We make geared drives and sell them from a catalogue to builders of small automated guided vehicles. They want a battery-fed servo gearmotor with its driver built on, to turn a drive wheel, pinion or crank, so that they no longer mount and wire a separate driver.

1. Rating: 400 W at the motor shaft from a 48 V battery, with an exact 16:1 reduction, which customers' software counts on. At the output: 19 N m and 187.5 rpm rated, and 57 N m peak for starts and door sills.
2. Wheel load: 400 N across the middle of the output shaft, for 15,000 hours at rated speed.
3. Vehicle side: a 50 mm locating bore and four M5 threads on a 70 mm circle, with the bolts put in from the gearmotor's side. The wheel hub has a 16 mm bore, 30 mm long, a 5 mm keyway to DIN 6885 and an M5 end screw.
4. Room: 185 mm behind the mounting face, and 105 by 70 mm across. Mass: 3 kg at most.
5. Duty: indoors, air up to 40 °C, IP20, bolted to a metal frame, with 60% of rated torque on average over two shifts.
6. Backlash at the output: 20 arcminutes at most, so that the vehicle can dock.
7. When the vehicle's stop loop opens, the unit must brake its motor and then cut the motor's power, even if its processor has hung.
8. A fitter with hexagon keys must be able to change the driver without opening the motor, and take off the gears with the driver in place.
9. Volume: 3,000 a year, at a works cost below 280 euros. We cut gears and turn and mill in house. We can't grind gear flanks, and we have no machine that winds wire inside a stator.

---

**What the wheel asks**

At 3,000 rpm, 400 W is 1.27 N m at the motor. Through 16:1 and an assumed efficiency of 0.94, that gives 19 N m at 187.5 rpm. The 57 N m peak asks 57/(16·0.94) = 3.8 N m of the motor. The other load case is 400 N across the shaft, 15 mm from its end.

**Why gears, and why two stages**

A direct drive would save the gears. My motor makes 1.27 N m from a 44 mm stack in a 60 mm frame. At 70 mm across, torque grows with the square of the diameter, so 19 N m would need about 480 mm of stack. There are 185 mm.

One planetary stage of 16:1 fails too. Each planet would be 7 times as large as the sun, but three of them stand only 4·√3 = 6.93 sun diameters apart, so they would collide. Two stages of 4:1 work with 24-tooth suns and 24-tooth planets, so suns and planets share one tooth form of module 0.6.

**The driver lies along the motor**

The driver is a box 104 mm long and 32 mm deep. Behind the motor it would bring the length to 164 + 32 = 196 mm, which is too long. Along one side the unit stays at 164 mm, and is 92 mm wide. The driver's 6 mm aluminium base also lies directly on the motor, which carries its heat toward the vehicle's frame.

**One ring for both stages**

The ring gear is also the reducer's wall. A thin ring in an aluminium barrel would save about 0.2 kg, but adds a turned part and a fit. The mass limit allows steel, and the cost aim decides for it. One broached tooth form serves both stages. The ring is cut from 42CrMo4 already at 30 HRC, so no later quench moves the teeth.

The front four M4 screws pass the whole reaction to the flange: 57/0.0265/4 = 540 N each, or about 61 MPa on the thread's stress area.

**Planets for the peak**

At peak, each output pin takes 57/(3·0.0144) = 1,320 N, and each tooth mesh 660 N. On 11.4 mm of full tooth width, bending is 660/(11.4·0.6·0.337) = 290 MPa. A notch factor of about 1.6 makes it 460 MPa, against about 0.7·860 = 600 MPa for case-hardened 16MnCr5 bent both ways. Whether the rest covers uneven load sharing is still to be calculated.

Plain bushes would be cheaper. In the first stage they would run at 2.3 MPa and 0.74 m/s, about the limit of sintered bronze. So each planet runs on 16 loose 1.5 mm needles, with its own ground bore as raceway. That leaves 1.8 mm of steel under the teeth. The output needles' static capacity is about 9 kN.

Both carriers hold their pins at both ends. Each pair of plates is reamed together and stays a pair.

The flanks stay unground. The output stage has (0.039 + 0.010)/14.4 rad of play, or 11.7 arcminutes. The first stage adds 3.2, seen at the output. The largest share of the play is put at the ring, because the wheel's load tilts the output planets toward it.

**A short nose for the wheel load**

A 6003 and a 16003 bearing sit 15.5 mm between centres in the aluminium flange. The wheel load acts 23 mm ahead of the first, which carries 400·38.5/15.5 = 990 N. With 6.0 kN of dynamic capacity it lasts (6.0/0.99)³ million turns, about 20,000 hours. A wider spread would lower the load, but costs length and isn't needed.

The shaft and the output carrier are one forging, so no joint between them has to carry 57 N m. The seats are 0.02 mm tight, which at nominal size holds the outer rings up to about 0.02/(35·0.000011) = 52 K of warming. Whether the flange stays below that isn't shown yet and needs a heat sum.

**A motor wound outside its stator**

A one-piece stator would need a needle in its slots. I split it instead into a star of 12 teeth, joined at the bore by 0.5 mm bridges, and a separate yoke. Coils are wound on a mandrel, pushed onto the teeth from outside, and closed in by the yoke. The bridges leak some flux, which I accept.

Each coil has 13 turns of 1.12 mm wire, and four in series make a phase. I expect 0.12 to 0.13 N m per ampere, so about 10.5 A rated, or 10.7 A/mm². A phase has about 0.104 ohm, so the copper loses 3·10.5²·0.104 = 34 W cold.

The rotor carries ten magnets under a 0.15 mm stainless sleeve, with a 0.4 mm air gap. A 6202 fixes it in front. A 6200 behind is preloaded by a wave washer with 45 N.

**Housings by volume**

The motor housing is a 6063 extrusion, bored for the yoke. Its corners are grooved, so that the vehicle's M5 bolts and their key pass along it. The rear shield and cover have bosses, posts and hollows that repay die-casting tools at 3,000 a year. The adapter is turned and milled: it closes the gears and is also the motor's front shield, which saves a plate. The driver's cover is folded from 1 mm steel and needs no tool of its own.

**Wires, sensing and stopping**

A magnet on the rotor's tail faces an angle sensor on the axis. Three phase leads bend at 8 mm radius through a slot in the rear shield. They, the eight encoder wires and the winding thermistor's pair enter the driver through one gasketed window and end in plugs. Battery power uses two pairs of 16 A poles, for a 30 A peak.

When the stop loop opens, the processor brakes the motor. Half a second later the gate drivers are shut down without its help.

**Building and servicing**

The rotor stands on its rear bearing's shoulder while the front shield and the first sun are pressed on. It then stands on the sun for the rear bearing. So none of these forces goes through a bearing's balls.

The driver comes off whole: cover, plugs, then four screws reached through holes in the boards. Its base and cover are notched beside the nearest barrel screw, so the reducer comes off with the driver in place.

**Check against the brief**

- Rating: ratio exact. 19 N m, 187.5 rpm and 57 N m by calculation; the motor's torque is to be tested, and the planets' teeth are still to be calculated for an uneven share of the peak. I expect full peak torque only up to about 2,700 motor rpm, or 169 rpm at the output; whether sills are taken faster must be asked of the buyer.
- Wheel load: met for the output bearings, at 20,000 hours. Life of gears and grease is to be tested. So is the fit of the tilted output planets in the ring: by my estimate they keep only 0.004 mm of room at worst. If tolerances take it, the ring's tooth spaces must be widened.
- Vehicle interfaces: met, with a 50 mm pilot, four 5.5 mm holes on 70 mm, and a 16 by 30 mm shaft with 5 mm key and M5 thread.
- Room: met for the bare unit, at 164 mm behind the face and 92 by 62.8 mm over the screw heads. The vehicle's own plugs and wires have 21 mm left behind and 7.2 mm in height; their fit must be laid out before release.
- Mass: met on an estimate of 2.7 kg.
- Duty: to be tested. I estimate 78 to 97 °C at the driver's base, and the current is cut back at 100 °C on the power board, which is hotter. So the duty isn't shown: the board's temperature must be worked out, and if it reaches 100 °C, the base needs a heat path of its own to the vehicle's frame. Unbroken full load will be cut to about 70%.
- IP20: met. The free openings are at most 10 mm in their narrow direction, less than a test finger.
- Backlash: 15 arcminutes at nominal sizes; to be tested with real run-out.
- Stop: missed in one case. If the processor has hung, the power is still cut after half a second, but nothing brakes the motor and the vehicle coasts. The rest is to be tested. Before release, the power board must get a circuit that brakes the motor without the processor, within what the MOSFETs, magnets and gears can bear. The stop must then be tested from full speed, with a loaded vehicle and the processor halted. The model still lacks this braking circuit.
- Service: met. A new driver must first be aligned with the encoder.
- Cost: not costed; a costing against the 280 euros is due before release. Unground flanks, the shared ring, mandrel-wound coils and the folded cover serve it.

There is no holding brake. Without power the wheel can be turned, so a vehicle that drives or parks on a slope needs its own brake, which must hold it when the stop loop opens or the battery fails.

design.py (build123d, millimetres) builds the pieces and their assembly, and ends with product, the parts list, where each made piece names the folder of its shop programs. Its other words: bodies: what moves as one, the first standing still; joins: how the copies of a body hold; joints: a tree, each at 0 in the pose drawn; couples: gears, screws, belts and cables; cables: drawn only; order: each copy with the way it comes from, and how far; show: about six seconds of the product at work; stands: false if it is held, hung or bolted down; mounted: what a wall, door or bench holds; planet: wheels on a carrier; part_of: the larger machine; carries: the load of its use; yearly: how many are made in a year; spec: the ratings, loads, sizes and flows of such a product; drives: what moves each axis; tools: tool points with their payload; tolerances: datums, sizes and fits that matter, by piece. Part 1 of 2:

FILE: design.py
"""AGV integrated servo gearmotor: 60 mm frame, 48 V, 400 W, two planetary stages of 4:1, driver on the side."""

import math

from build123d import *

# Names in _Y are stations along the axis, from the mounting face toward the encoder. Round pieces are built about
# their own z, which becomes the product's y; turned outlines are lists of (diameter, z).

# ---- Fits and standard parts
SLIP, TIGHT, BOND, END_PLAY = 0.03, 0.02, 0.04, 0.1  # on the diameter; TIGHT also makes the keyway P9
BEARING_TIGHT, SEAT_TIGHT = 0.01, 0.01  # journals k6 and seats M7 take 0.013 of a C3 bearing's mean clearance of 0.018
OUTPUT_SEAT_TIGHT = 0.02  # N6: the aluminium flange still holds its two outer rings when warm
LEAD, EDGE, DRAFT, CAST_R = 0.5, 0.3, 1.5, 0.8  # lead-in chamfer, broken edge, draft and radii of the die castings
PITCH = {2.5: 0.45, 3: 0.5, 4: 0.7, 5: 0.8}
CLEARANCE = {2.5: 2.9, 3: 3.4, 4: 4.5, 5: 5.5}
SUNK_HEAD = {3: 6.72, 4: 8.96}  # ISO 10642
OUTPUT_BEARING = (17, 35, 10)  # 6003
CARRIER_BEARING, FRONT_BEARING, REAR_BEARING = (17, 35, 8), (15, 35, 11), (10, 30, 9)  # 16003, 6202 and 6200
NEEDLE_D, NEEDLES, NEEDLE_PLAY = 1.5, 16, 0.01  # a full complement of DIN 5402 rollers in each planet
SEAL_OD, SEAL_W = 25, 5  # lip seal 15 x 25 x 5
OUTPUT_CLIP, ROTOR_CLIP, BORE_CLIP = (16.2, 1, 1.1), (14.3, 1, 1.1), (37, 1.5, 1.6)  # DIN 471 and 472: groove, ring, slot
WASHER_T, WASHER_D, WAVE_H, PRELOAD = 0.5, 12, 1.5, 0.3  # the wave washer and the seal's lip and rim are drawn PRELOAD into their seats
O_RING_BORE, O_RING_CORD, O_RING_ROOM = 49, 1.5, 1.15  # squeezed 23% between a spigot's end and the barrel's shoulder, inside the screws

# ---- Frame and output face (standard 60 mm flange)
FRAME, BUTTON_HEAD_H = 60, 1.4
AXIS_Z = FRAME / 2 + BUTTON_HEAD_H
PILOT_D, PILOT_L, BOLT_CIRCLE, CORNER_D = 50, 3, 70, 80
FLANGE_T, BARREL_Y, ADAPTER_Y = 8, 11, 65
HOUSING_Y = 73
SHIELD_Y, COVER_Y, COVER_STEP_Y, END_Y = 134, 142, 153, 164
FLAT_W, COVER_FLAT_W, CORNER_R = 40, 30, 1.5  # what the corner grooves leave of each side
FLUTE_AT, FLUTE_R, FLUTE_DEPTH = 15.5, 4.5, 0.3  # along the edges of the motor's top and bottom
BOLT_OFFSET = BOLT_CIRCLE / 2 * math.cos(math.radians(45))
BARREL_L = ADAPTER_Y - BARREL_Y
SPIGOT_D, SPIGOT_L, SPIGOT_BORE_L = 53, 10.8, 11
SEAL_STEP = SPIGOT_BORE_L - O_RING_ROOM
BARREL_SCREW_AT, BARREL_SCREW_ANGLES, BARREL_SCREW_SINK, BARREL_THREAD_L = 7, (0, 90, 180, 270), 0.1, 5.7

# ---- Output shaft (key to DIN 6885)
SHAFT_D, SHAFT_L, SHAFT_SHOULDER_Y, SHAFT_THREAD_L, SHAFT_MOUTH_D = 16, 30, -6, 12, 6.5
KEY_W, KEY_L, KEY_DEPTH = 5, 25, 3
SHAFT_Y = SHAFT_SHOULDER_Y - SHAFT_L
KEY_AT = SHAFT_L / 2
OUTER_BEARING_Y = -PILOT_L
CARRIER_BEARING_Y, SPACER_RING_D = 13.5, 22
OUTER_BEARING_END, CARRIER_BEARING_END = OUTER_BEARING_Y + OUTPUT_BEARING[2], CARRIER_BEARING_Y + CARRIER_BEARING[2]

# ---- Gears and carriers
MODULE, PRESSURE_ANGLE, SUN_TEETH, PLANET_TEETH, BACKLASH = 0.6, 20, 24, 24, 0.02
RING_THINNING = 0.038  # room for the output planets, which the wheel's load tilts toward the ring
OUTPUT_THINNING, INPUT_THINNING = 0.01, 0.015  # of the planets' teeth; with the ring's, BACKLASH off the suns and the needles' play, 15 arcminutes at the output
RING_TEETH = SUN_TEETH + 2 * PLANET_TEETH
STAGE_RATIO = 1 + RING_TEETH / SUN_TEETH
ORBIT = MODULE * (SUN_TEETH + PLANET_TEETH) / 2
GEAR_D, RING_BORE = MODULE * (SUN_TEETH + 2), MODULE * (RING_TEETH - 2)
PLANET_ANGLES, POST_ANGLES = (0, 120, 240), (60, 180, 300)
OUTPUT_FACE, INPUT_FACE = 12, 8
RACE_D, RACE_EDGE, OUTPUT_PIN_D, INPUT_PIN_D = 6.3, 0.2, 5, 4  # the pins' raceway and their ends
PLANET_BORE = RACE_D + 2 * NEEDLE_D
SIDE_ROOM = WASHER_T + END_PLAY
CARRIER_Y, CARRIER_T, CARRIER_D, COLLAR_D, PLANET_ROOM_D = 22, 3, 39, 21, 17
POST_H, POST_SCREW_R, POST_THREAD_L = OUTPUT_FACE + 2 * SIDE_ROOM, 15, 6
CAGE_T, RUNNING_GAP, SUN_FLOAT = 3, 0.5, 0.3  # the first carrier centres itself in its meshes, and floats between the suns' washers by SUN_FLOAT + 2 END_PLAY
CARRIER_RING_D, CARRIER_RING_BORE, CARRIER_RING_T, SPLINE_D = 36, 21, 2, 15
CARRIER_FACE_Y = CARRIER_Y + CARRIER_T
OUTPUT_GEARS_Y = CARRIER_FACE_Y + SIDE_ROOM
CAGE_Y = CARRIER_FACE_Y + POST_H
FIRST_CARRIER_Y = CAGE_Y + CAGE_T + RUNNING_GAP
INPUT_GEARS_Y = FIRST_CARRIER_Y + CARRIER_T + SIDE_ROOM
CARRIER_RING_Y = INPUT_GEARS_Y + INPUT_FACE + SIDE_ROOM
STUB_D, STUB_L, STUB_ROOM = 5, 2.5, 0.5  # each sun carries its thrust washer on a stub
SECOND_SUN_L, SPLINE_AT = FIRST_CARRIER_Y + CARRIER_T - SUN_FLOAT - OUTPUT_GEARS_Y, FIRST_CARRIER_Y - OUTPUT_GEARS_Y
SHANK_D, SHANK_L, SHANK_GRIP, KNURL_L = 8, 14, 9.5, 3  # the first sun's grip, knurled at its shoulder, ends short of the rotor's bearing

# ---- Adapter and rotor shaft
RECESS_D, RECESS_Y, SEAL_Y, SEAL_WEB_D, WASHER_ROOM_D, WASHER_ROOM_L = 37, 57, 57.7, 23, 42, 0.8
FRONT_BEARING_Y, REAR_BEARING_Y, BOSS_END_Y, FRONT_BOSS_D, REGISTER_L = 64, 139.5, 78.5, 42, 2.5
ROTOR_Y = INPUT_GEARS_Y + INPUT_FACE
ROTOR_COLLAR_D, CORE_SEAT_D, ROTOR_STEP_D, TAIL_D, TAIL_Y, TAIL_END_Y = 19, 16, 13, 6, 149, 151.5
CORE_KEY_W, CORE_KEY_DEPTH = 3, 1.2

# ---- Motor, 12 slots and 10 poles
SLOTS, POLES, SHEET, SHEETS, STACK_Y = 12, 10, 0.5, 88, 85
STACK_L = SHEET * SHEETS
# The stator is a star of teeth, joined by thin bridges at the bore. Wound coils slide onto it from outside, and a yoke closes it.
STATOR_D, STATOR_BORE, YOKE_BORE, BRIDGE, PUNCH_R = 55, 31.8, 50.6, 0.5, 0.25
TOOTH_W, TOOTH_TIP, SHOE_W, SHOE_BACK = 4.2, 25.8, 5.6, 16.8
SHRINK, YOKE_KEY_W, YOKE_KEY_H, YOKE_KEY_ANGLE = 0.08, 3, 0.9, 30  # the housing goes on at 180 C, and is still 0.02 tight at 110 C
LINER_T, WIRE_D, COIL_IN, COIL_OUT, COIL_BUILD, COIL_GAP = 0.2, 1.12, 17.3, 24.1, 3.4, 0.1  # thirteen turns in layers of five, five and three
INSULATOR_T, INSULATOR_H, INSULATOR_R, FLAG_T, INSULATOR_DRAFT = 1, 5.3, 0.8, 1, 0.5
COMB_Z, COMB_BORE, COMB_SPAN, LIP_H, LIP_SPAN = 2.8, 20.8, 28.5, 1.2, 16
COIL_END_R, COIL_END_ANGLE, COIL_END_HOLE, COIL_END_SLOT, COIL_END_OUT = 13.7, 7.5, 1.45, 1.25, 1
CORE_D, RIB_W, RIB_H, MAGNET_SPAN, SLEEVE_D, SLEEVE_T, BALANCE_D, BALANCE_T = 24, 0.75, 0.8, 32, 31, 0.15, 30.5, 2
MAGNET_D = 30.6  # leaves a glue line of 0.05 under the sleeve
LINK_RING_D, LINK_RING_BORE, BOARD_T = 50, 23.2, 1.6
LINK_RING_Z = STACK_L + LINER_T + INSULATOR_H
LINK_RING_BACK_Y = STACK_Y + LINK_RING_Z + BOARD_T
PHASE_PITCH, PHASE_PAD_R, PHASE_HOLE, PHASE_LEAD_D, PHASE_BEND = 3.5, 20.5, 1.8, 2.4, 8
PROBE_D, PROBE_L, PROBE_R, PROBE_ANGLE, SPLICE_W, SPLICE_L, SPLICE_NOTCH = 1.2, 18, 24.65, 165, 2, 3, 2.6  # the thermistor, in a slot between two coils

# ---- Housing, rear shield, rear cover and encoder
HOUSING_L, SHIELD_T, COVER_L, COVER_STEP = SHIELD_Y - HOUSING_Y, COVER_Y - SHIELD_Y, END_Y - COVER_Y, COVER_STEP_Y - COVER_Y
TIE_SCREWS = [(u * 16, v * 25.5) for u in (-1, 1) for v in (-1, 1)]
TIE_HEAD_ROOM, TIE_HEAD_DEPTH, TIE_THREAD_L = 6, 3.5, 5.3
COVER_SCREWS = [(u * 25.5, v * 17.4) for u in (-1, 1) for v in (-1, 1)]
SMALL_THREAD_L, COVER_WALL, COVER_BOSS_D = 5.7, 2.8, 6.4
DISH_D, WEB_T, REAR_BOSS_D, REAR_WALL_T, TAIL_HOLE_D = 52.2, 2.5, 36, 2, 16
COVER_PILOT_D, COVER_PILOT_BORE, COVER_PILOT_L = 54, 50, 1.5
LEAD_SLOT_W, LEAD_SLOT_R, CABLE_NOTCH_L = 16, 19.1, 8
ENCODER_Y, ENCODER_D, ENCODER_POST_R, ENCODER_POST_D, ENCODER_SOCKET_R = 156.5, 42, 17.5, 6, 17
HOLDER_D, SENSE_MAGNET_D, SENSE_MAGNET_T = 9, 6, 2.5
HOLDER_L = TAIL_END_Y - TAIL_Y + SENSE_MAGNET_T + 0.2

# ---- Driver: its x runs along the motor from the box's middle, its y up and its z away from the motor
DRIVER_L, DRIVER_H, LID_T, LID_BEND_R, LID_GAP, BASE_T = 104, 32, 1, 1, 0.25, 6
DRIVER_Y = END_Y - DRIVER_L / 2
BASE_W = FRAME - 2 * LID_T
LID_SCREW_XS = (-40, 40)
BASE_SCREWS = [(x, y) for x in (-43.5, 16.5) for y in (-16.5, 16.5)]  # into the adapter and the housing
BASE_HEAD_ROOM, BASE_HEAD_DEPTH, ACCESS_D = 6, 2, 6.2  # they pass both boards, so that the driver comes off in one piece
SCREW_NOTCH_X, SCREW_NOTCH_W, SCREW_NOTCH_Z = ADAPTER_Y - BARREL_SCREW_AT - DRIVER_Y, 10, 9  # lets the barrel's side screw out
BOSS_H, BOSS_D, SPACER_H, RELIEF_DEPTH, POCKET_R = 1, 7, 12, 2, 3.5
SPACERS = [(x, y) for x in (-45, 12) for y in (-23, 23)]
BOARD_SCREWS = [(46, -22), (46, 22)]
WINDOW = (18, 38, -9, 9)  # x0, x1, y0, y1 of the lead window
GASKET_W, GASKET_T, GASKET_SEAT = 3.5, 2, 1.25  # foam, squeezed 37%, and 27% where the castings' draft falls away
LEAD_RELIEFS = [(-10, 9, -11, 11), (-25, 1, 19, 27), (19, 30, -26, -17), (19, 36, 17, 26), (30, 38, 10, 26), (34, 46, -16.5, 16.5)]
PAD, PAD_T = (-38, -11, -18.5, 18.5), 1.2
POWER_BOARD, CONTROL_BOARD, BOARD_R, BOARD_HOLE = (-49, 50, -27, 27), (-49, 16, -27, 27), 2, 3.2
POWER_Z = BASE_T + BOSS_H
CONTROL_Z = POWER_Z + BOARD_T + SPACER_H
# Sockets as (width, depth, height), and the middle of each mouth
POWER_HEADER, POWER_HEADER_AT, POWER_PLUG_H = (32.5, 12, 8.6), (50.8, 0), 15  # MSTB 2.5, pitch 5.08; its screw plug is the vehicle's
MOTOR_SOCKET, MOTOR_SOCKET_AT = (15.5, 9.1, 5.2), (8, 0)  # MR30
BUS_SOCKET, BUS_SOCKET_AT = (13.9, 7.6, 4.8), (-3, -28.5)  # PH, pitch 2
IO_SOCKET, IO_SOCKET_AT = (17.9, 7.6, 4.8), (-27, -28.5)
ENCODER_SOCKET, ENCODER_SOCKET_AT = (10, 4.25, 2.9), (15.5, 0)  # SH, pitch 1
SENSOR_SOCKET, SENSOR_SOCKET_AT = (4, 4.25, 2.9), (15.5, 10)
MOTOR_PIN_X, MOTOR_PIN_HOLE = MOTOR_SOCKET_AT[0] - 13.25, 1.9
SOCKET_WALL, MOTOR_PLUG_L, SMALL_PLUG_L = 0.6, 7, 2
SIGNAL_WIRE_D, SIGNAL_PITCH, SIGNAL_BEND = 0.8, 1, 3
STACK_HEADER_AT, STACK_HEADER_PINS, HEADER_PITCH = (-12, 23), 8, 2.54
LAMP_X, SOCKET_ROOM, FINGER_ROOM = -14, 0.6, 4.5

LOW = (Align.CENTER, Align.CENTER, Align.MIN)
HIGH = (Align.CENTER, Align.CENTER, Align.MAX)
OUTWARD = (Align.MIN, Align.CENTER)


# ---- Sketches and tools that several pieces share
def polar(radius, angle):
    return radius * math.cos(math.radians(angle)), radius * math.sin(math.radians(angle))


def turn(point, angle):
    return polar(math.hypot(*point), math.degrees(math.atan2(point[1], point[0])) + angle)


def radial(radius, angle, z):
    """A place on a cylinder about z, looking outward."""
    return Location(Plane((*polar(radius, angle), z), x_dir=(0, 0, 1), z_dir=(*polar(1, angle), 0)))


def half_section(outside, inside=None):
    """Half the section of a turned piece, from its outside and its bore."""
    inside = inside or [(0, outside[0][1]), (0, outside[-1][1])]
    with BuildSketch(Plane.XZ) as section:
        with BuildLine():
            Polyline([(d / 2, z) for d, z in outside + inside[::-1]], close=True)
        make_face()
    return section.sketch


def land(d, start, end, front=0.0, back=0.0):
    """One diameter of a turned outline with its chamfers; they are negative in a bore."""
    first = [(d - 2 * front, start), (d, start + abs(front))] if front else [(d, start)]
    return first + ([(d, end - abs(back)), (d - 2 * back, end)] if back else [(d, end)])


def groove(d, start, width, surface):
    """The ring that a groove takes out of a diameter."""
    return half_section(land(max(d, surface), start, start + width), land(min(d, surface), start, start + width))


def drill_depth(d, thread):
    return thread + 1.5 * PITCH[d] + 0.05


def blind_hole(d, depth):
    """A drilled hole with its point, going down from z = 0."""
    with BuildPart() as hole:
        revolve(half_section(land(d, -depth, 0), [(0, -depth - 0.3 * d), (0, 0)]), Axis.Z)
    return hole.part


def tapped_hole(d, thread):
    with BuildPart() as hole:
        Cylinder(d / 2, thread, align=HIGH)
        add(blind_hole(d - PITCH[d], drill_depth(d, thread)))
    return hole.part


def panel(limits, radius, z=0.0, grow=0.0):
    """A rounded rectangle between x0, x1, y0 and y1."""
    x0, x1, y0, y1 = limits
    with BuildSketch(Plane.XY.offset(z)) as outline:
        with Locations(((x0 + x1) / 2, (y0 + y1) / 2)):
            RectangleRounded(x1 - x0 + 2 * grow, y1 - y0 + 2 * grow, radius + grow)
    return outline.sketch


def motor_outline(flat, z=0.0, inset=0.0):
    """The square frame, its corners grooved about the flange bolts."""
    with BuildSketch(Plane.XY.offset(z)) as outline:
        Rectangle(FRAME - 2 * inset, FRAME - 2 * inset)
        with GridLocations(2 * FRAME, 2 * FRAME, 2, 2):
            RectangleRounded(2 * FRAME - flat + 2 * inset, 2 * FRAME - flat + 2 * inset, BOLT_OFFSET - flat / 2 + inset, mode=Mode.SUBTRACT)
        fillet([v for v in outline.vertices() if max(abs(v.X), abs(v.Y)) > FRAME / 2 - inset - 0.01], CORNER_R if inset < 1 else 1)
    return outline.sketch


def fluted_outline(z=0.0, inset=0.0):
    with BuildSketch(Plane.XY.offset(z)) as outline:
        add(motor_outline(FLAT_W, 0, inset))
        with GridLocations(2 * FLUTE_AT, FRAME + 2 * (FLUTE_R - FLUTE_DEPTH - inset), 2, 2):
            Circle(FLUTE_R, mode=Mode.SUBTRACT)
    return outline.sketch


def tooth_flank(teeth, root, tip, thinning):
    """Points of one involute flank from root to tip, for a tooth on +x."""
    pitch, pressure = MODULE * teeth / 2, math.radians(PRESSURE_ANGLE)
    base = pitch * math.cos(pressure)
    half = (math.pi * MODULE / 2 - thinning) / (2 * pitch) + math.tan(pressure) - pressure
    radii = [root + (tip - root) * k / 6 for k in range(7)]
    rolls = [math.acos(min(base / r, 1)) for r in radii]
    return [polar(r, -math.degrees(half - math.tan(a) + a)) for r, a in zip(radii, rolls)]


def gear_outline(teeth, root, tip, thinning, z=0.0, phase=0.0):
    rising = tooth_flank(teeth, root, tip, thinning)
    falling = [(x, -y) for x, y in rising[::-1]]
    with BuildLine() as tooth:
        Spline(rising)
        ThreePointArc(rising[-1], (tip, 0), falling[0])
        Spline(falling)
        ThreePointArc(falling[-1], polar(root, 180 / teeth), turn(rising[0], 360 / teeth))
    return Pos(0, 0, z) * Face(Wire([Rot(0, 0, phase + k * 360 / teeth) * edge for k in range(teeth) for edge in tooth.edges()]))


def pinion_outline(z=0.0, thinning=BACKLASH):
    """Suns and planets have the same teeth."""
    return gear_outline(SUN_TEETH, GEAR_D / 2 - 2.25 * MODULE, GEAR_D / 2, thinning, z)


RING_FORM = (RING_TEETH, RING_BORE / 2, RING_BORE / 2 + 2.25 * MODULE, -RING_THINNING)
SPLINE_FORM = (SUN_TEETH, GEAR_D / 2 - 2 * MODULE, SPLINE_D / 2, BACKLASH)


def ring_outlines(bore, outside, width):
    """A ring with all its edges broken."""
    return land(outside, 0, width, EDGE, EDGE), land(bore, 0, width, -EDGE, -EDGE)


# ---- Reducer
FLANGE_END = BARREL_Y + SPIGOT_L
FLANGE_OUTSIDE = (land(PILOT_D, -PILOT_L, 0, LEAD) + land(CORNER_D, 0, FLANGE_T, LEAD) + land(FRAME - SLIP, FLANGE_T, BARREL_Y, 0, EDGE)
                  + land(SPIGOT_D - SLIP, BARREL_Y, BARREL_Y + SEAL_STEP, 0, EDGE) + land(O_RING_BORE, BARREL_Y + SEAL_STEP, FLANGE_END))
FLANGE_BORE = (land(OUTPUT_BEARING[1] - OUTPUT_SEAT_TIGHT, -PILOT_L, CARRIER_Y - RUNNING_GAP, -LEAD, -LEAD)
               + land(CARRIER_D + 2 * RUNNING_GAP, CARRIER_Y - RUNNING_GAP, FLANGE_END))
FLANGE_GROOVES, BOLT_MOUTH_D = (OUTER_BEARING_END, CARRIER_BEARING_Y - BORE_CLIP[2]), CLEARANCE[5] + 2 * LEAD


def make_output_flange():
    with BuildPart() as flange:
        revolve(half_section(FLANGE_OUTSIDE, FLANGE_BORE), Axis.Z)
        for plane in (Plane.XZ, Plane.YZ):  # the square, chamfered along its front edges
            with BuildSketch(plane):
                Rectangle(FRAME, FLANGE_END, align=(Align.CENTER, Align.MIN))
                chamfer(vertices().group_by(Axis.Y)[0], LEAD)
                Rectangle(PILOT_D + 1, PILOT_L, align=(Align.CENTER, Align.MAX))
            extrude(amount=CORNER_D, both=True, mode=Mode.INTERSECT)
        for z in FLANGE_GROOVES:
            revolve(groove(BORE_CLIP[0], z, BORE_CLIP[2], SEAL_OD), Axis.Z, mode=Mode.SUBTRACT)
        with Locations(Rot(180, 0, 0)):
            with PolarLocations(BOLT_CIRCLE / 2, 4, start_angle=45):
                CounterSinkHole(CLEARANCE[5] / 2, BOLT_MOUTH_D / 2, FLANGE_T, 90)
        with Locations([radial(SPIGOT_D / 2, a, BARREL_Y + BARREL_SCREW_AT) for a in BARREL_SCREW_ANGLES]):
            add(tapped_hole(4, BARREL_THREAD_L), mode=Mode.SUBTRACT)
    return flange.part


SPACER_OUTLINES = ring_outlines(OUTPUT_BEARING[0] + END_PLAY, SPACER_RING_D, CARRIER_BEARING_Y - OUTER_BEARING_END)


def make_bearing_spacer():
    with BuildPart() as spacer:
        revolve(half_section(*SPACER_OUTLINES), Axis.Z)
    return spacer.part


BARREL_OUTSIDE = land(FRAME, 0, BARREL_L, EDGE, EDGE)
BARREL_BORE = (land(SPIGOT_D, 0, SPIGOT_BORE_L, -LEAD) + land(RING_BORE, SPIGOT_BORE_L, BARREL_L - SPIGOT_BORE_L)
               + land(SPIGOT_D, BARREL_L - SPIGOT_BORE_L, BARREL_L, 0, -LEAD))
BARREL_HOLES = [(a, z) for z in (BARREL_SCREW_AT, BARREL_L - BARREL_SCREW_AT) for a in BARREL_SCREW_ANGLES]
BARREL_SINK_D = SUNK_HEAD[4] + 2 * BARREL_SCREW_SINK


def make_ring_gear():
    with BuildPart() as ring:
        revolve(half_section(BARREL_OUTSIDE, BARREL_BORE), Axis.Z)
        extrude(gear_outline(*RING_FORM, phase=180 / RING_TEETH), BARREL_L, dir=(0, 0, 1), mode=Mode.SUBTRACT)
        with Locations([radial(FRAME / 2, a, z) for a, z in BARREL_HOLES]):
            CounterSinkHole(CLEARANCE[4] / 2, BARREL_SINK_D / 2, (FRAME - SPIGOT_D) / 2 + 1, 90)
    return ring.part


SHAFT_END = CAGE_Y - SHAFT_Y
SHAFT_FACE = CARRIER_FACE_Y - SHAFT_Y
SHAFT_COLLAR = CARRIER_BEARING_END - SHAFT_Y
SHAFT_OUTSIDE = (land(SHAFT_D, 0, SHAFT_L, 1) + land(OUTPUT_BEARING[0] + BEARING_TIGHT, SHAFT_L + LEAD, SHAFT_COLLAR)
                 + land(COLLAR_D, SHAFT_COLLAR, CARRIER_Y - SHAFT_Y) + land(CARRIER_D, CARRIER_Y - SHAFT_Y, SHAFT_END, EDGE, EDGE))
SHAFT_GROOVE_Z = OUTER_BEARING_Y - OUTPUT_CLIP[2] - SHAFT_Y
PIN_PLACES, STUB_HOLE = [polar(ORBIT, a) for a in PLANET_ANGLES], (STUB_D + STUB_ROOM, STUB_L)


def make_output_shaft():
    """The shaft and, in one piece with it, the output carrier: a plate with three posts."""
    with BuildPart() as shaft:
        revolve(half_section(SHAFT_OUTSIDE), Axis.Z)
        revolve(groove(OUTPUT_CLIP[0], SHAFT_GROOVE_Z, OUTPUT_CLIP[2], COLLAR_D), Axis.Z, mode=Mode.SUBTRACT)
        with BuildSketch(Plane.XY.offset(SHAFT_FACE)):
            with Locations([(0, 0)] + PIN_PLACES):
                Circle(PLANET_ROOM_D / 2)
        extrude(amount=POST_H, mode=Mode.SUBTRACT)
        with Locations((0, 0, SHAFT_FACE)):
            add(blind_hole(*STUB_HOLE), mode=Mode.SUBTRACT)
            with Locations(PIN_PLACES):
                CounterSinkHole(OUTPUT_PIN_D / 2, OUTPUT_PIN_D / 2 + EDGE, CARRIER_T, 90)
        with Locations([(*polar(POST_SCREW_R, a), SHAFT_END) for a in POST_ANGLES]):
            add(tapped_hole(3, POST_THREAD_L), mode=Mode.SUBTRACT)
        with Locations(Rot(180, 0, 0)):
            add(tapped_hole(5, SHAFT_THREAD_L), mode=Mode.SUBTRACT)
            Cone(0, SHAFT_MOUTH_D / 2, SHAFT_MOUTH_D / 2, align=HIGH, mode=Mode.SUBTRACT)
        with BuildSketch(Plane(radial(SHAFT_D / 2 - KEY_DEPTH, 0, KEY_AT))):
            SlotOverall(KEY_L, KEY_W - TIGHT)
        extrude(amount=KEY_W, mode=Mode.SUBTRACT)
    return shaft.part


def make_cage_plate():
    with BuildPart() as plate:
        Cylinder(CARRIER_D / 2, CAGE_T, align=LOW)
        Hole(PLANET_ROOM_D / 2)
        with Locations([Pos(*p) * Rot(180, 0, 0) for p in PIN_PLACES]):
            CounterSinkHole(OUTPUT_PIN_D / 2, OUTPUT_PIN_D / 2 + EDGE, CAGE_T, 90)
        with Locations([(*polar(POST_SCREW_R, a), CAGE_T) for a in POST_ANGLES]):
            CounterSinkHole(CLEARANCE[3] / 2, SUNK_HEAD[3] / 2, CAGE_T, 90)
    return plate.part


def planet(face, thinning):
    """Its hardened and ground bore is the needles' outer raceway."""
    with BuildPart() as gear:
        revolve(half_section(*ring_outlines(PLANET_BORE, GEAR_D, face)), Axis.Z)
        extrude(pinion_outline(0, thinning), face, dir=(0, 0, 1), mode=Mode.INTERSECT)
    return gear.part


def make_output_planet():
    return planet(OUTPUT_FACE, OUTPUT_THINNING)


def make_input_planet():
    return planet(INPUT_FACE, INPUT_THINNING)


def pin_outline(d, race_l, back_plate):
    """A raceway from z = 0, between two ends that pass the washers and are pressed into the carrier's plates up to its shoulders."""
    front, back = WASHER_T + CARRIER_T - END_PLAY, WASHER_T + back_plate - END_PLAY
    return land(d + TIGHT, -front, 0, EDGE) + land(RACE_D - NEEDLE_PLAY, 0, race_l, RACE_EDGE, RACE_EDGE) + land(d + TIGHT, race_l, race_l + back, 0, EDGE)


# The input pins' shoulders set the planets' end play; the output pins are a little short, and leave that to the carrier's posts.
OUTPUT_PIN = pin_outline(OUTPUT_PIN_D, OUTPUT_FACE + 2 * END_PLAY - SLIP, CAGE_T)
INPUT_PIN = pin_outline(INPUT_PIN_D, INPUT_FACE + 2 * END_PLAY, CARRIER_RING_T)


def make_output_pin():
    with BuildPart() as pin:
        revolve(half_section(OUTPUT_PIN), Axis.Z)
    return pin.part


def make_input_pin():
    with BuildPart() as pin:
        revolve(half_section(INPUT_PIN), Axis.Z)
    return pin.part


SECOND_SUN_OUTSIDE = land(STUB_D, -STUB_L, 0, EDGE) + land(GEAR_D, 0, SPLINE_AT, EDGE) + land(SPLINE_D + TIGHT, SPLINE_AT, SECOND_SUN_L, 0, EDGE)


def make_second_sun():
    """Its teeth run on, with their tips turned down, as the spline of the first carrier."""
    with BuildPart() as sun:
        revolve(half_section(SECOND_SUN_OUTSIDE), Axis.Z)
        extrude(pinion_outline(-STUB_L), STUB_L + SECOND_SUN_L, dir=(0, 0, 1), mode=Mode.INTERSECT)
        with Locations((0, 0, SECOND_SUN_L)):
            add(blind_hole(*STUB_HOLE), mode=Mode.SUBTRACT)
    return sun.part


def make_first_carrier():
    with BuildPart() as carrier:
        Cylinder(CARRIER_D / 2, CARRIER_T, align=LOW)
        chamfer(carrier.edges().filter_by(GeomType.CIRCLE), EDGE)
        extrude(gear_outline(*SPLINE_FORM), CARRIER_T, dir=(0, 0, 1), mode=Mode.SUBTRACT)
        with Locations([(*p, CARRIER_T) for p in PIN_PLACES]):
            CounterSinkHole(INPUT_PIN_D / 2, INPUT_PIN_D / 2 + EDGE, CARRIER_T, 90)
    return carrier.part


def make_carrier_ring():
    with BuildPart() as ring:
        Cylinder(CARRIER_RING_D / 2, CARRIER_RING_T, align=LOW)
        Hole(CARRIER_RING_BORE / 2)
        with Locations([Pos(*p) * Rot(180, 0, 0) for p in PIN_PLACES]):
            CounterSinkHole(INPUT_PIN_D / 2, INPUT_PIN_D / 2 + EDGE, CARRIER_RING_T, 90)
    return ring.part


FIRST_SUN_OUTSIDE = (land(STUB_D, -STUB_L, 0, EDGE) + land(GEAR_D, 0, INPUT_FACE, EDGE, EDGE)
                     + land(SHANK_D + TIGHT, INPUT_FACE, INPUT_FACE + SHANK_GRIP)
                     + land(SHANK_D - 2 * SLIP, INPUT_FACE + SHANK_GRIP + 2 * LEAD, INPUT_FACE + SHANK_L, 0, LEAD))


def make_first_sun():
    with BuildPart() as sun:
        revolve(half_section(FIRST_SUN_OUTSIDE), Axis.Z)
        extrude(pinion_outline(-STUB_L), STUB_L + INPUT_FACE + SHANK_L, dir=(0, 0, 1), mode=Mode.INTERSECT)
    return sun.part


# ---- Motor
ADAPTER_T, ADAPTER_END = HOUSING_Y - ADAPTER_Y, BOSS_END_Y - ADAPTER_Y
ADAPTER_BLANK_D = 73
ADAPTER_OUTSIDE = (land(O_RING_BORE, -SPIGOT_L, -SEAL_STEP) + land(SPIGOT_D - SLIP, -SEAL_STEP, 0, EDGE) + land(ADAPTER_BLANK_D, 0, ADAPTER_T)
                   + land(SPIGOT_D - SLIP, ADAPTER_T, ADAPTER_T + REGISTER_L, 0, LEAD) + land(FRONT_BOSS_D, ADAPTER_T + REGISTER_L, ADAPTER_END, 0, EDGE))
ADAPTER_FRONT_BORE = (land(WASHER_ROOM_D, -SPIGOT_L, WASHER_ROOM_L - SPIGOT_L) + land(RECESS_D, WASHER_ROOM_L - SPIGOT_L, RECESS_Y - ADAPTER_Y, -LEAD)
                      + land(SEAL_OD, RECESS_Y - ADAPTER_Y, SEAL_Y + SEAL_W - ADAPTER_Y, -LEAD))
ADAPTER_BORE = (ADAPTER_FRONT_BORE + land(SEAL_WEB_D, SEAL_Y + SEAL_W - ADAPTER_Y, FRONT_BEARING_Y - ADAPTER_Y)
                + land(FRONT_BEARING[1] - SEAT_TIGHT, FRONT_BEARING_Y - ADAPTER_Y, ADAPTER_END, 0, -LEAD))
BORE_CLIP_Y = FRONT_BEARING_Y + FRONT_BEARING[2]


def side_holes(start, end):
    """Where the driver's screws enter the piece that lies between two stations."""
    return [(-FRAME / 2, y, DRIVER_Y + x - start) for x, y in BASE_SCREWS if start < DRIVER_Y + x < end]


def make_adapter():
    """Closes the reducer and is the motor's front shield."""
    with BuildPart() as adapter:
        revolve(half_section(ADAPTER_OUTSIDE, ADAPTER_BORE), Axis.Z)
        extrude(fluted_outline(-SPIGOT_L), SPIGOT_L + ADAPTER_END, mode=Mode.INTERSECT)
        revolve(groove(BORE_CLIP[0], BORE_CLIP_Y - ADAPTER_Y, BORE_CLIP[2], SEAL_OD), Axis.Z, mode=Mode.SUBTRACT)
        with Locations([radial(SPIGOT_D / 2, a, -BARREL_SCREW_AT) for a in BARREL_SCREW_ANGLES]):
            add(tapped_hole(4, BARREL_THREAD_L), mode=Mode.SUBTRACT)
        with Locations([(*p, ADAPTER_T) for p in TIE_SCREWS] + [Plane(p, z_dir=(-1, 0, 0)) for p in side_holes(ADAPTER_Y, HOUSING_Y)]):
            add(tapped_hole(3, TIE_THREAD_L), mode=Mode.SUBTRACT)
    return adapter.part


HOUSING_BORE = land(SPIGOT_D, 0, STACK_Y - HOUSING_Y, -LEAD) + land(STATOR_D, STACK_Y - HOUSING_Y, HOUSING_L, 0, -LEAD)


def yoke_keyway():
    with BuildSketch() as keyway:
        with PolarLocations(0, 1, start_angle=YOKE_KEY_ANGLE):
            Rectangle(STATOR_D / 2 + YOKE_KEY_H + EDGE, YOKE_KEY_W, align=OUTWARD)
        fillet(vertices().sort_by_distance((0, 0, 0))[2:], LEAD)
    return keyway.sketch


def make_motor_housing():
    with BuildPart() as housing:
        extrude(fluted_outline(), HOUSING_L)
        extrude(yoke_keyway(), HOUSING_L, mode=Mode.SUBTRACT)
        revolve(half_section(HOUSING_BORE), Axis.Z, mode=Mode.SUBTRACT)
        with Locations(TIE_SCREWS):
            Hole(CLEARANCE[3] / 2)
        with Locations([Plane(p, z_dir=(-1, 0, 0)) for p in side_holes(HOUSING_Y, SHIELD_Y)]):
            add(tapped_hole(3, TIE_THREAD_L), mode=Mode.SUBTRACT)
    return housing.part


TOOTH_ANGLES = [k * 360 / SLOTS for k in range(SLOTS)]


def star_outline():
    with BuildSketch() as star:
        Circle(STATOR_BORE / 2 + BRIDGE)
        with PolarLocations(0, SLOTS):
            Rectangle(SHOE_BACK, SHOE_W, align=OUTWARD)
            Rectangle(TOOTH_TIP, TOOTH_W, align=OUTWARD)
        fillet(vertices(), PUNCH_R)
        Circle(STATOR_BORE / 2, mode=Mode.SUBTRACT)
    return star.sketch


def make_stator_lamination():
    with BuildPart() as sheet:
        extrude(star_outline(), SHEET)
    return sheet.part


def yoke_outline():
    """Notches take the teeth, and a nose keys it to the housing."""
    with BuildSketch() as yoke:
        Circle((STATOR_D + SHRINK) / 2)
        with PolarLocations(0, 1, start_angle=YOKE_KEY_ANGLE):
            Rectangle(STATOR_D / 2 + YOKE_KEY_H, YOKE_KEY_W - END_PLAY, align=OUTWARD)
        Circle(YOKE_BORE / 2, mode=Mode.SUBTRACT)
        with PolarLocations(0, SLOTS):
            Rectangle(TOOTH_TIP + BOND / 2, TOOTH_W + BOND, align=OUTWARD, mode=Mode.SUBTRACT)
        fillet([v for v in vertices() if abs(v.Y) > 0.01], PUNCH_R)
    return yoke.sketch


def make_yoke_lamination():
    with BuildPart() as sheet:
        extrude(yoke_outline(), SHEET)
    return sheet.part


# Liner, insulator, cap and coil are built round the tooth on +x.
BOBBIN_W, HALF_SLOT = TOOTH_W + BOND + 2 * LINER_T, math.tan(math.pi / SLOTS)
COIL_END_X, COIL_END_Y = polar(COIL_END_R, COIL_END_ANGLE)


def coil_build(x):
    """The winding's thickness, which the neighbour limits near the bore."""
    return min(x * HALF_SLOT - COIL_GAP - BOBBIN_W / 2, COIL_BUILD)


def make_slot_liner():
    """A paper sleeve with its edges folded out toward the shoe and the yoke."""
    with BuildPart() as liner:
        with Locations((COIL_IN - LINER_T, 0, STACK_L / 2)):
            Box(COIL_OUT - COIL_IN + 2 * LINER_T, BOBBIN_W, STACK_L + 2 * LINER_T, align=(*OUTWARD, Align.CENTER))
        for x, edge in ((COIL_IN - LINER_T, COIL_IN), (COIL_OUT, COIL_OUT)):
            with Locations((x, 0)):
                Box(LINER_T, BOBBIN_W + 2 * (coil_build(edge) - COIL_GAP), STACK_L, align=(*OUTWARD, Align.MIN))
        Box(STATOR_D, TOOTH_W + BOND, STACK_L, align=LOW, mode=Mode.SUBTRACT)
    return liner.part


def insulator_foot():
    """The plate under the end turns, rounded where the wire bends over it, with its outer flag."""
    with BuildPart() as foot:
        with Locations((COIL_IN, 0)):
            Box(COIL_OUT - COIL_IN, BOBBIN_W, INSULATOR_T, align=(*OUTWARD, Align.MIN))
        fillet(foot.edges().filter_by(Axis.X).group_by(Axis.Z)[-1], INSULATOR_R)
        with Locations((COIL_IN - FLAG_T, 0), (COIL_OUT, 0)):
            Box(FLAG_T, BOBBIN_W, INSULATOR_T, align=(*OUTWARD, Align.MIN))
        with BuildSketch(Plane.XY.offset(INSULATOR_T)):
            with Locations((COIL_OUT, 0)):
                Rectangle(FLAG_T, BOBBIN_W, align=OUTWARD)
        extrude(amount=INSULATOR_H - INSULATOR_T, taper=INSULATOR_DRAFT)
    return foot.part


def make_end_insulator():
    with BuildPart() as insulator:
        add(insulator_foot())
        with BuildSketch(Plane.XY.offset(INSULATOR_T)):  # a flag keeps the end turns out of the bore
            with Locations((COIL_IN - FLAG_T, 0)):
                Rectangle(FLAG_T, BOBBIN_W, align=OUTWARD)
        extrude(amount=INSULATOR_H - INSULATOR_T, taper=INSULATOR_DRAFT)
    return insulator.part


def make_terminal_cap():
    """The rear insulator: its comb holds both ends of the coil under their holes, and its lip centres the connection ring."""
    root, flag_w = COIL_IN - FLAG_T, 2 * COIL_END_Y - COIL_END_SLOT
    comb, lip = ([(0, 0), *[(root, side * root * math.tan(math.radians(span / 2))) for side in (-1, 1)]] for span in (COMB_SPAN, LIP_SPAN))
    with BuildPart() as cap:
        add(insulator_foot())
        with Locations((root, 0)):
            Box(FLAG_T, flag_w, COMB_Z, align=(*OUTWARD, Align.MIN))
        with BuildSketch(Plane.XY.offset(COMB_Z)):
            Polygon(comb, align=None)
            Rectangle(COIL_IN, flag_w, align=OUTWARD)
            Circle(COMB_BORE / 2, mode=Mode.SUBTRACT)
            for y in (-COIL_END_Y, COIL_END_Y):
                SlotCenterPoint((COIL_IN, y), (COIL_END_X, y), COIL_END_SLOT, mode=Mode.SUBTRACT)
        extrude(amount=INSULATOR_H - COMB_Z, taper=INSULATOR_DRAFT)
        with BuildSketch(Plane.XY.offset(INSULATOR_H)):
            Polygon(lip, align=None)
            Circle((LINK_RING_BORE - END_PLAY) / 2, mode=Mode.INTERSECT)
            Circle(COMB_BORE / 2 + END_PLAY, mode=Mode.SUBTRACT)
        extrude(amount=LIP_H, taper=INSULATOR_DRAFT)
    return cap.part


def make_coil():
    """All twelve are wound alike. Both ends come tinned, and stand up through the connection ring."""
    core_l, knee = STACK_L + 2 * (LINER_T + INSULATOR_T), (COIL_BUILD + COIL_GAP + BOBBIN_W / 2) / HALF_SLOT
    over, top = STACK_L + LINER_T + COMB_Z + WIRE_D / 2, LINK_RING_Z + BOARD_T + COIL_END_OUT
    with BuildPart() as coil:
        for x in (COIL_IN, knee, COIL_OUT):
            with BuildSketch(Plane.YZ.offset(x)):
                with Locations((0, STACK_L / 2)):
                    RectangleRounded(BOBBIN_W + 2 * coil_build(x), core_l + 2 * coil_build(x), INSULATOR_R + coil_build(x))
        loft(ruled=True)
        with BuildSketch(Plane.YZ):
            with Locations((0, STACK_L / 2)):
                RectangleRounded(BOBBIN_W, core_l, INSULATOR_R)
        extrude(amount=STATOR_D, mode=Mode.SUBTRACT)
        for y in (-COIL_END_Y, COIL_END_Y):
            with BuildLine():
                FilletPolyline((knee, y, over), (COIL_END_X, y, over), (COIL_END_X, y, top), radius=WIRE_D)
            with BuildSketch(Plane((knee, y, over), z_dir=(1, 0, 0))):
                Circle(WIRE_D / 2)
            sweep()
    return coil.part


PHASE_PADS = [(-PHASE_PAD_R, k * PHASE_PITCH) for k in (-1, 0, 1)]


def make_connection_ring():
    with BuildPart() as board:
        with BuildSketch():
            Circle(LINK_RING_D / 2)
            Circle(LINK_RING_BORE / 2, mode=Mode.SUBTRACT)
            SlotCenterPoint(polar(LINK_RING_D / 2, PROBE_ANGLE), polar(PROBE_R - PROBE_D / 2, PROBE_ANGLE), SPLICE_NOTCH, mode=Mode.SUBTRACT)  # the thermistor clocks it
        extrude(amount=BOARD_T)
        with Locations([polar(COIL_END_R, a + side * COIL_END_ANGLE) for a in TOOTH_ANGLES for side in (-1, 1)]):
            Hole(COIL_END_HOLE / 2)
        with Locations(PHASE_PADS):
            Hole(PHASE_HOLE / 2)
    return board.part


ROTOR_COLLAR, CORE_SEAT, CORE_END = BORE_CLIP_Y - ROTOR_Y, STACK_Y - BALANCE_T - ROTOR_Y, STACK_Y + STACK_L + BALANCE_T + LEAD - ROTOR_Y
ROTOR_L, REAR_JOURNAL, TAIL = TAIL_END_Y - ROTOR_Y, REAR_BEARING_Y - ROTOR_Y, TAIL_Y - ROTOR_Y
ROTOR_OUTSIDE = ([(FRONT_BEARING[0] - 2, 0)] + land(FRONT_BEARING[0] + BEARING_TIGHT, 2.5, ROTOR_COLLAR) + land(ROTOR_COLLAR_D, ROTOR_COLLAR, CORE_SEAT)
                 + land(CORE_SEAT_D - BOND, CORE_SEAT, CORE_END, 0, LEAD) + land(ROTOR_STEP_D, CORE_END, REAR_JOURNAL)
                 + land(REAR_BEARING[0] + BEARING_TIGHT, REAR_JOURNAL, TAIL, 0, LEAD) + land(TAIL_D - BOND, TAIL, ROTOR_L, 0, EDGE))
ROTOR_GROOVE_Z, SHANK_HOLE_L = FRONT_BEARING_Y - ROTOR_CLIP[2] - ROTOR_Y, SHANK_L + 2


def make_rotor_shaft():
    with BuildPart() as shaft:
        revolve(half_section(ROTOR_OUTSIDE), Axis.Z)
        revolve(groove(ROTOR_CLIP[0], ROTOR_GROOVE_Z, ROTOR_CLIP[2], ROTOR_COLLAR_D), Axis.Z, mode=Mode.SUBTRACT)
        with Locations(Rot(180, 0, 0)):
            add(blind_hole(SHANK_D, SHANK_HOLE_L), mode=Mode.SUBTRACT)
            Cone(0, SHANK_D / 2 + LEAD, SHANK_D / 2 + LEAD, align=HIGH, mode=Mode.SUBTRACT)
        with BuildSketch(Plane(radial(CORE_SEAT_D / 2 - CORE_KEY_DEPTH, 0, 0))):  # keyway for the laminations' tongues
            SlotCenterPoint(((CORE_SEAT + BALANCE_T + REAR_JOURNAL) / 2, 0), (REAR_JOURNAL, 0), CORE_KEY_W)
        extrude(amount=CORE_KEY_W, mode=Mode.SUBTRACT)
    return shaft.part


def rotor_sheet_outline():
    with BuildSketch() as outline:
        Circle(CORE_D / 2)
        with PolarLocations(CORE_D / 2, POLES, start_angle=180 / POLES):  # ribs space the magnets
            RectangleRounded(2 * RIB_H, RIB_W, 0.25)
        Circle(CORE_SEAT_D / 2, mode=Mode.SUBTRACT)
        with Locations((CORE_SEAT_D / 2, 0)):
            RectangleRounded(2 * CORE_KEY_DEPTH - 0.3, CORE_KEY_W - 0.1, 0.25)
    return outline.sketch


def make_rotor_lamination():
    with BuildPart() as sheet:
        extrude(rotor_sheet_outline(), SHEET)
    return sheet.part


def make_rotor_magnet():
    with BuildPart() as magnet:
        revolve(half_section(land(MAGNET_D, 0, STACK_L), land(CORE_D + BOND, 0, STACK_L)).rotate(Axis.Z, -MAGNET_SPAN / 2), Axis.Z, MAGNET_SPAN)
    return magnet.part


BALANCE_OUTSIDE, BALANCE_BORE = ring_outlines(CORE_SEAT_D, BALANCE_D, BALANCE_T)


def make_balance_ring():
    with BuildPart() as ring:
        revolve(half_section(BALANCE_OUTSIDE, BALANCE_BORE), Axis.Z)
    return ring.part


SLEEVE_L = STACK_L + 2 * BALANCE_T


def make_rotor_sleeve():
    with BuildPart() as sleeve:
        Cylinder(SLEEVE_D / 2, SLEEVE_L, align=LOW)
        Hole(SLEEVE_D / 2 - SLEEVE_T)
    return sleeve.part


def drafted(d, start, end, draft=DRAFT):
    """A cast diameter that is d at start and narrows toward end."""
    return [(d, start), (d - 2 * abs(end - start) * math.tan(math.radians(draft)), end)]


WEB_Z, REAR_SEAT_Z = SHIELD_T - WEB_T, REAR_BEARING_Y - SHIELD_Y
REAR_SEAT_END = REAR_SEAT_Z + REAR_BEARING[2] + WAVE_H
REAR_BOSS_END, POST_TOP = REAR_SEAT_END + REAR_WALL_T, ENCODER_Y - SHIELD_Y
SHIELD_SPIGOT = land(STATOR_D - SLIP, -REGISTER_L, 0, EDGE)
SHIELD_BORE = land(REAR_BEARING[1], REAR_SEAT_Z, REAR_SEAT_END, -LEAD) + land(TAIL_HOLE_D, REAR_SEAT_END, REAR_BOSS_END)
ENCODER_POSTS = [(0, -ENCODER_POST_R), (0, ENCODER_POST_R)]


def lead_slot(start):
    """Open through rim, web and pilot, so that the leads leave the connection ring in a wide bend."""
    top = SHIELD_T + COVER_PILOT_L + LEAD
    with BuildPart() as slot:
        with BuildSketch(Plane.XY.offset(top)):
            with Locations((-FRAME / 2 - LEAD_SLOT_R - (top - WEB_Z) * math.tan(math.radians(2 * DRAFT)), 0)):
                RectangleRounded(FRAME, LEAD_SLOT_W, CAST_R)
        extrude(amount=start - top, taper=-2 * DRAFT)
    return slot.part


def rounded_section(outside, inside, z):
    """A half section whose corners at the height z are rounded."""
    with BuildSketch(Plane.XZ) as section:
        Polygon([(d / 2, h) for d, h in outside + inside[::-1]], align=None)
        fillet([v for v in section.vertices() if abs(v.Y - z) < 0.01 and v.X > 1], CAST_R)
    return section.sketch

def shield_casting(stock=0.0):
    """The rear shield before its bore and holes are cut, with stock on its spigot and joint face."""
    front, pilot_end = -REGISTER_L - stock, SHIELD_T + COVER_PILOT_L
    dish = rounded_section(drafted(DISH_D + 2 * stock * math.tan(math.radians(2 * DRAFT)), front, WEB_Z, 2 * DRAFT),
                           [(0, front), (0, WEB_Z)], WEB_Z)
    boss_and_pilot = rounded_section([(COVER_PILOT_D, WEB_Z + 1), *drafted(COVER_PILOT_D, SHIELD_T + END_PLAY, pilot_end),
                                      *drafted(COVER_PILOT_BORE, pilot_end, SHIELD_T, 2 * DRAFT), *drafted(REAR_BOSS_D, SHIELD_T, REAR_BOSS_END)],
                                     [(0, WEB_Z + 1), (0, REAR_BOSS_END)], SHIELD_T)
    with BuildPart() as casting:
        loft([fluted_outline(-stock), fluted_outline(SHIELD_T, SHIELD_T * math.tan(math.radians(DRAFT)))])
        revolve(half_section(drafted(STATOR_D + 3 * stock, -stock, front, 2 * DRAFT)[::-1] if stock else SHIELD_SPIGOT), Axis.Z)
        revolve(dish, Axis.Z, mode=Mode.SUBTRACT)
        revolve(boss_and_pilot, Axis.Z)
        add(lead_slot(front), mode=Mode.SUBTRACT)
        with BuildSketch(Plane.XY.offset(SHIELD_T)):
            with Locations(ENCODER_POSTS):
                Circle(ENCODER_POST_D / 2 + 0.3)
        extrude(amount=POST_TOP - SHIELD_T, taper=DRAFT)
    return casting.part


def make_rear_shield():
    with BuildPart() as shield:
        add(shield_casting())
        revolve(half_section(SHIELD_BORE), Axis.Z, mode=Mode.SUBTRACT)
        with Locations([(*p, SHIELD_T) for p in TIE_SCREWS]):
            CounterBoreHole(CLEARANCE[3] / 2, TIE_HEAD_ROOM / 2, TIE_HEAD_DEPTH)
        with Locations([(*p, SHIELD_T) for p in COVER_SCREWS] + [(*p, POST_TOP) for p in ENCODER_POSTS]):
            add(tapped_hole(2.5, SMALL_THREAD_L), mode=Mode.SUBTRACT)
    return shield.part


def cable_notch():
    with BuildPart() as notch:
        with BuildSketch(Plane.XY.offset(CABLE_NOTCH_L)):
            with Locations((-FRAME + 2 * COVER_WALL, 0)):
                Rectangle(FRAME, LEAD_SLOT_W)
        extrude(amount=-CABLE_NOTCH_L, taper=-2 * DRAFT)
    return notch.part


def cover_casting():
    lean = math.tan(math.radians(DRAFT))
    low, deep = COVER_STEP - COVER_WALL, COVER_L - COVER_WALL
    with BuildPart() as hollow:
        loft([motor_outline(FLAT_W, 0, COVER_WALL), motor_outline(FLAT_W, low, COVER_WALL + 2 * low * lean)])
        with BuildSketch(Plane.XY.offset(low)):  # bosses for the screws
            with Locations(COVER_SCREWS):
                Circle(COVER_BOSS_D / 2 + 2 * low * lean)
        extrude(amount=-low, taper=2 * DRAFT, mode=Mode.SUBTRACT)
        loft([motor_outline(COVER_FLAT_W, low, COVER_WALL + 2 * low * lean), motor_outline(COVER_FLAT_W, deep, COVER_WALL + 2 * deep * lean)])
        fillet(hollow.edges().group_by(Axis.Z)[-1], CAST_R)
    with BuildPart() as casting:
        loft([fluted_outline(), fluted_outline(COVER_STEP, COVER_STEP * lean / 2)])
        loft([motor_outline(COVER_FLAT_W, COVER_STEP, COVER_STEP * lean / 2), motor_outline(COVER_FLAT_W, COVER_L, COVER_L * lean / 2)])
        fillet(casting.edges().group_by(Axis.Z)[-1], CAST_R)
        add(hollow.part, mode=Mode.SUBTRACT)
        add(cable_notch(), mode=Mode.SUBTRACT)
    return casting.part


def make_rear_cover():
    with BuildPart() as cover:
        add(cover_casting())
        with Locations([(*p, COVER_STEP) for p in COVER_SCREWS]):
            Cylinder(CLEARANCE[2.5] / 2, COVER_STEP, align=HIGH, mode=Mode.SUBTRACT)
    return cover.part


HOLDER_OUTSIDE, HOLDER_BORE = ring_outlines(TAIL_D, HOLDER_D, HOLDER_L)


def make_magnet_holder():
    with BuildPart() as holder:
        revolve(half_section(HOLDER_OUTSIDE, HOLDER_BORE), Axis.Z)
    return holder.part


def make_encoder_board():
    with BuildPart() as board:
        Cylinder(ENCODER_D / 2, BOARD_T, align=LOW)
        with Locations(ENCODER_POSTS):
            Hole(2.7 / 2)
    return board.part


# ---- Driver
LID_SCREWS = [(x, side) for x in LID_SCREW_XS for side in (-1, 1)]


def make_driver_base():
    with BuildPart() as base:
        Box(DRIVER_L, BASE_W, BASE_T, align=LOW)
        with Locations([(*p, BASE_T) for p in SPACERS + BOARD_SCREWS]):
            Cylinder(BOSS_D / 2, BOSS_H, align=LOW)
        for relief in LEAD_RELIEFS:  # room under the board's soldered leads
            extrude(panel(relief, POCKET_R, BASE_T), -RELIEF_DEPTH, mode=Mode.SUBTRACT)
        extrude(panel(WINDOW, POCKET_R), BASE_T, mode=Mode.SUBTRACT)
        extrude(panel(WINDOW, POCKET_R, grow=GASKET_W + LEAD), GASKET_SEAT, mode=Mode.SUBTRACT)
        with Locations(SPACERS + BOARD_SCREWS):
            Hole(3 / 2)
        with Locations([(*p, BASE_T) for p in BASE_SCREWS]):
            CounterBoreHole(CLEARANCE[3] / 2, BASE_HEAD_ROOM / 2, BASE_HEAD_DEPTH)
        with Locations((SCREW_NOTCH_X, 0)):
            Hole(SCREW_NOTCH_W / 2)
        with Locations([Plane((x, side * BASE_W / 2, BASE_T / 2), z_dir=(0, side, 0)) for x, side in LID_SCREWS]):
            add(tapped_hole(2.5, SMALL_THREAD_L), mode=Mode.SUBTRACT)
    return base.part


BEND = LID_BEND_R + LID_T
FLAP_W, FLAP_END_Z = BASE_W - 2 * LID_GAP, BASE_T + LID_GAP
POWER_NOTCH = (POWER_HEADER[0] + 2 * SOCKET_ROOM, POWER_Z + BOARD_T + POWER_PLUG_H + SOCKET_ROOM)  # width, top
SIGNAL_WINDOW = (IO_SOCKET_AT[0] - IO_SOCKET[0] / 2 - FINGER_ROOM, BUS_SOCKET_AT[0] + BUS_SOCKET[0] / 2 + FINGER_ROOM,
                 CONTROL_Z - 1, CONTROL_Z + BOARD_T + BUS_SOCKET[2] + SOCKET_ROOM)  # x0, x1, z0, z1; the lamp shows between the sockets


def make_driver_cover():
    """A folded box; its bends stop short of each other at the corners."""
    with BuildPart() as cover:
        for plane, width, length in ((Plane.YZ, FRAME, DRIVER_L), (Plane.XZ, DRIVER_L, FRAME)):
            with BuildSketch(plane):
                RectangleRounded(width, 2 * DRIVER_H, BEND)
                RectangleRounded(width - 2 * LID_T, 2 * (DRIVER_H - LID_T), LID_BEND_R, mode=Mode.SUBTRACT)
                with Locations((0, DRIVER_H)):
                    Rectangle(width, 2 * BEND, mode=Mode.INTERSECT)
            extrude(amount=length / 2 - BEND, both=True)
        with GridLocations(0, FRAME - LID_T, 1, 2):
            Box(DRIVER_L, LID_T, DRIVER_H - BEND, align=LOW)
        with Locations((0, 0, FLAP_END_Z)):
            with GridLocations(DRIVER_L - LID_T, 0, 2, 1):
                Box(LID_T, FLAP_W, DRIVER_H - BEND - FLAP_END_Z, align=LOW)
        with Locations((DRIVER_L / 2, 0, POWER_NOTCH[1])):
            Box(2 * BEND, POWER_NOTCH[0], DRIVER_H, align=HIGH, mode=Mode.SUBTRACT)
        with Locations((-DRIVER_L / 2, 0, SCREW_NOTCH_Z)):
            Box(2 * BEND, SCREW_NOTCH_W, DRIVER_H, align=HIGH, mode=Mode.SUBTRACT)
        with BuildSketch(Plane.XZ):
            add(panel(SIGNAL_WINDOW, BOARD_R))
        extrude(amount=FRAME, mode=Mode.SUBTRACT)
        with Locations([Plane((x, 0, BASE_T / 2), z_dir=(0, 1, 0)) for x in LID_SCREW_XS]):
            Hole(CLEARANCE[2.5] / 2)
    return cover.part


def make_lead_gasket():
    with BuildPart() as gasket:
        extrude(panel(WINDOW, POCKET_R, grow=GASKET_W), GASKET_T)
        extrude(panel(WINDOW, POCKET_R), GASKET_T, mode=Mode.SUBTRACT)
    return gasket.part


def make_thermal_pad():
    with BuildPart() as pad:
        extrude(panel(PAD, BOARD_R), PAD_T)
    return pad.part


BOARD_WINDOW = (WINDOW[0] - 1, WINDOW[1] - 1, *WINDOW[2:])


def make_power_board():
    with BuildPart() as board:
        extrude(panel(POWER_BOARD, BOARD_R), BOARD_T)
        extrude(panel(BOARD_WINDOW, BOARD_R), BOARD_T, mode=Mode.SUBTRACT)
        with Locations(SPACERS + BOARD_SCREWS):
            Hole(BOARD_HOLE / 2)
        with Locations(BASE_SCREWS):
            Hole(ACCESS_D / 2)
        with Locations([(MOTOR_PIN_X, y) for _, y in PHASE_PADS]):
            Hole(MOTOR_PIN_HOLE / 2)
    return board.part


def make_control_board():
    with BuildPart() as board:
        extrude(panel(CONTROL_BOARD, BOARD_R), BOARD_T)
        with Locations(SPACERS):
            Hole(BOARD_HOLE / 2)
        with Locations(BASE_SCREWS):
            Hole(ACCESS_D / 2)
    return board.part


# ---- Bought parts
def ring(bore, outside, width):
    with BuildPart() as part:
        Cylinder(outside / 2, width, align=LOW)
        Hole(bore / 2)
    return part.part


def race_sizes(bore, outside):
    """Diameters of a ball bearing: the inner ring's shoulder, the outer ring's, the balls' circle and a ball."""
    return bore + 0.32 * (outside - bore), outside - 0.24 * (outside - bore), (bore + outside) / 2, 0.29 * (outside - bore)


def bearing_inner(bore, outside, width):
    """The inner ring with the balls and their cage."""
    shoulder, _, circle, ball = race_sizes(bore, outside)
    with BuildPart() as race:
        revolve(half_section(land(shoulder, 0, width), land(bore, 0, width, -EDGE, -EDGE)), Axis.Z)
        with Locations((0, 0, width / 2)):
            with PolarLocations(circle / 2, int(2 * circle / ball)):
                Sphere(ball / 2, rotation=(0, 0, 160))
        revolve(groove(circle - 1, width / 2 - 0.4, 0.8, circle + 1.5), Axis.Z)
    return race.part


def bearing_outer(bore, outside, width, shielded=True):
    """The outer ring with its raceway and, unless it takes rubber seals, its shields."""
    inner, shoulder, circle, ball = race_sizes(bore, outside)
    with BuildPart() as race:
        revolve(half_section(land(outside, 0, width, EDGE, EDGE), land(shoulder, 0, width)), Axis.Z)
        with Locations((0, 0, width / 2)):
            Torus(circle / 2, ball / 2 + 0.01, mode=Mode.SUBTRACT)
        for z in (EDGE, width - 3 * EDGE) if shielded else ():
            revolve(groove(inner + 2 * SLIP, z, 2 * EDGE, shoulder), Axis.Z)
    return race.part


def make_bearing_seal():
    inner, shoulder, _, _ = race_sizes(*OUTPUT_BEARING[:2])
    return ring(inner - 2 * END_PLAY, shoulder, 1)  # its lip presses on the inner ring


def needle_set(face):
    """The loose rollers of one planet, drawn as one piece with the grease between them"""
    circle, length = RACE_D + NEEDLE_D, face - 2 * END_PLAY
    with BuildPart() as rollers:
        with PolarLocations(circle / 2, NEEDLES):
            Cylinder((NEEDLE_D - NEEDLE_PLAY) / 2, length, align=LOW)
        revolve(groove(circle - LEAD, LEAD, length - 2 * LEAD, circle + LEAD), Axis.Z)
    return rollers.part
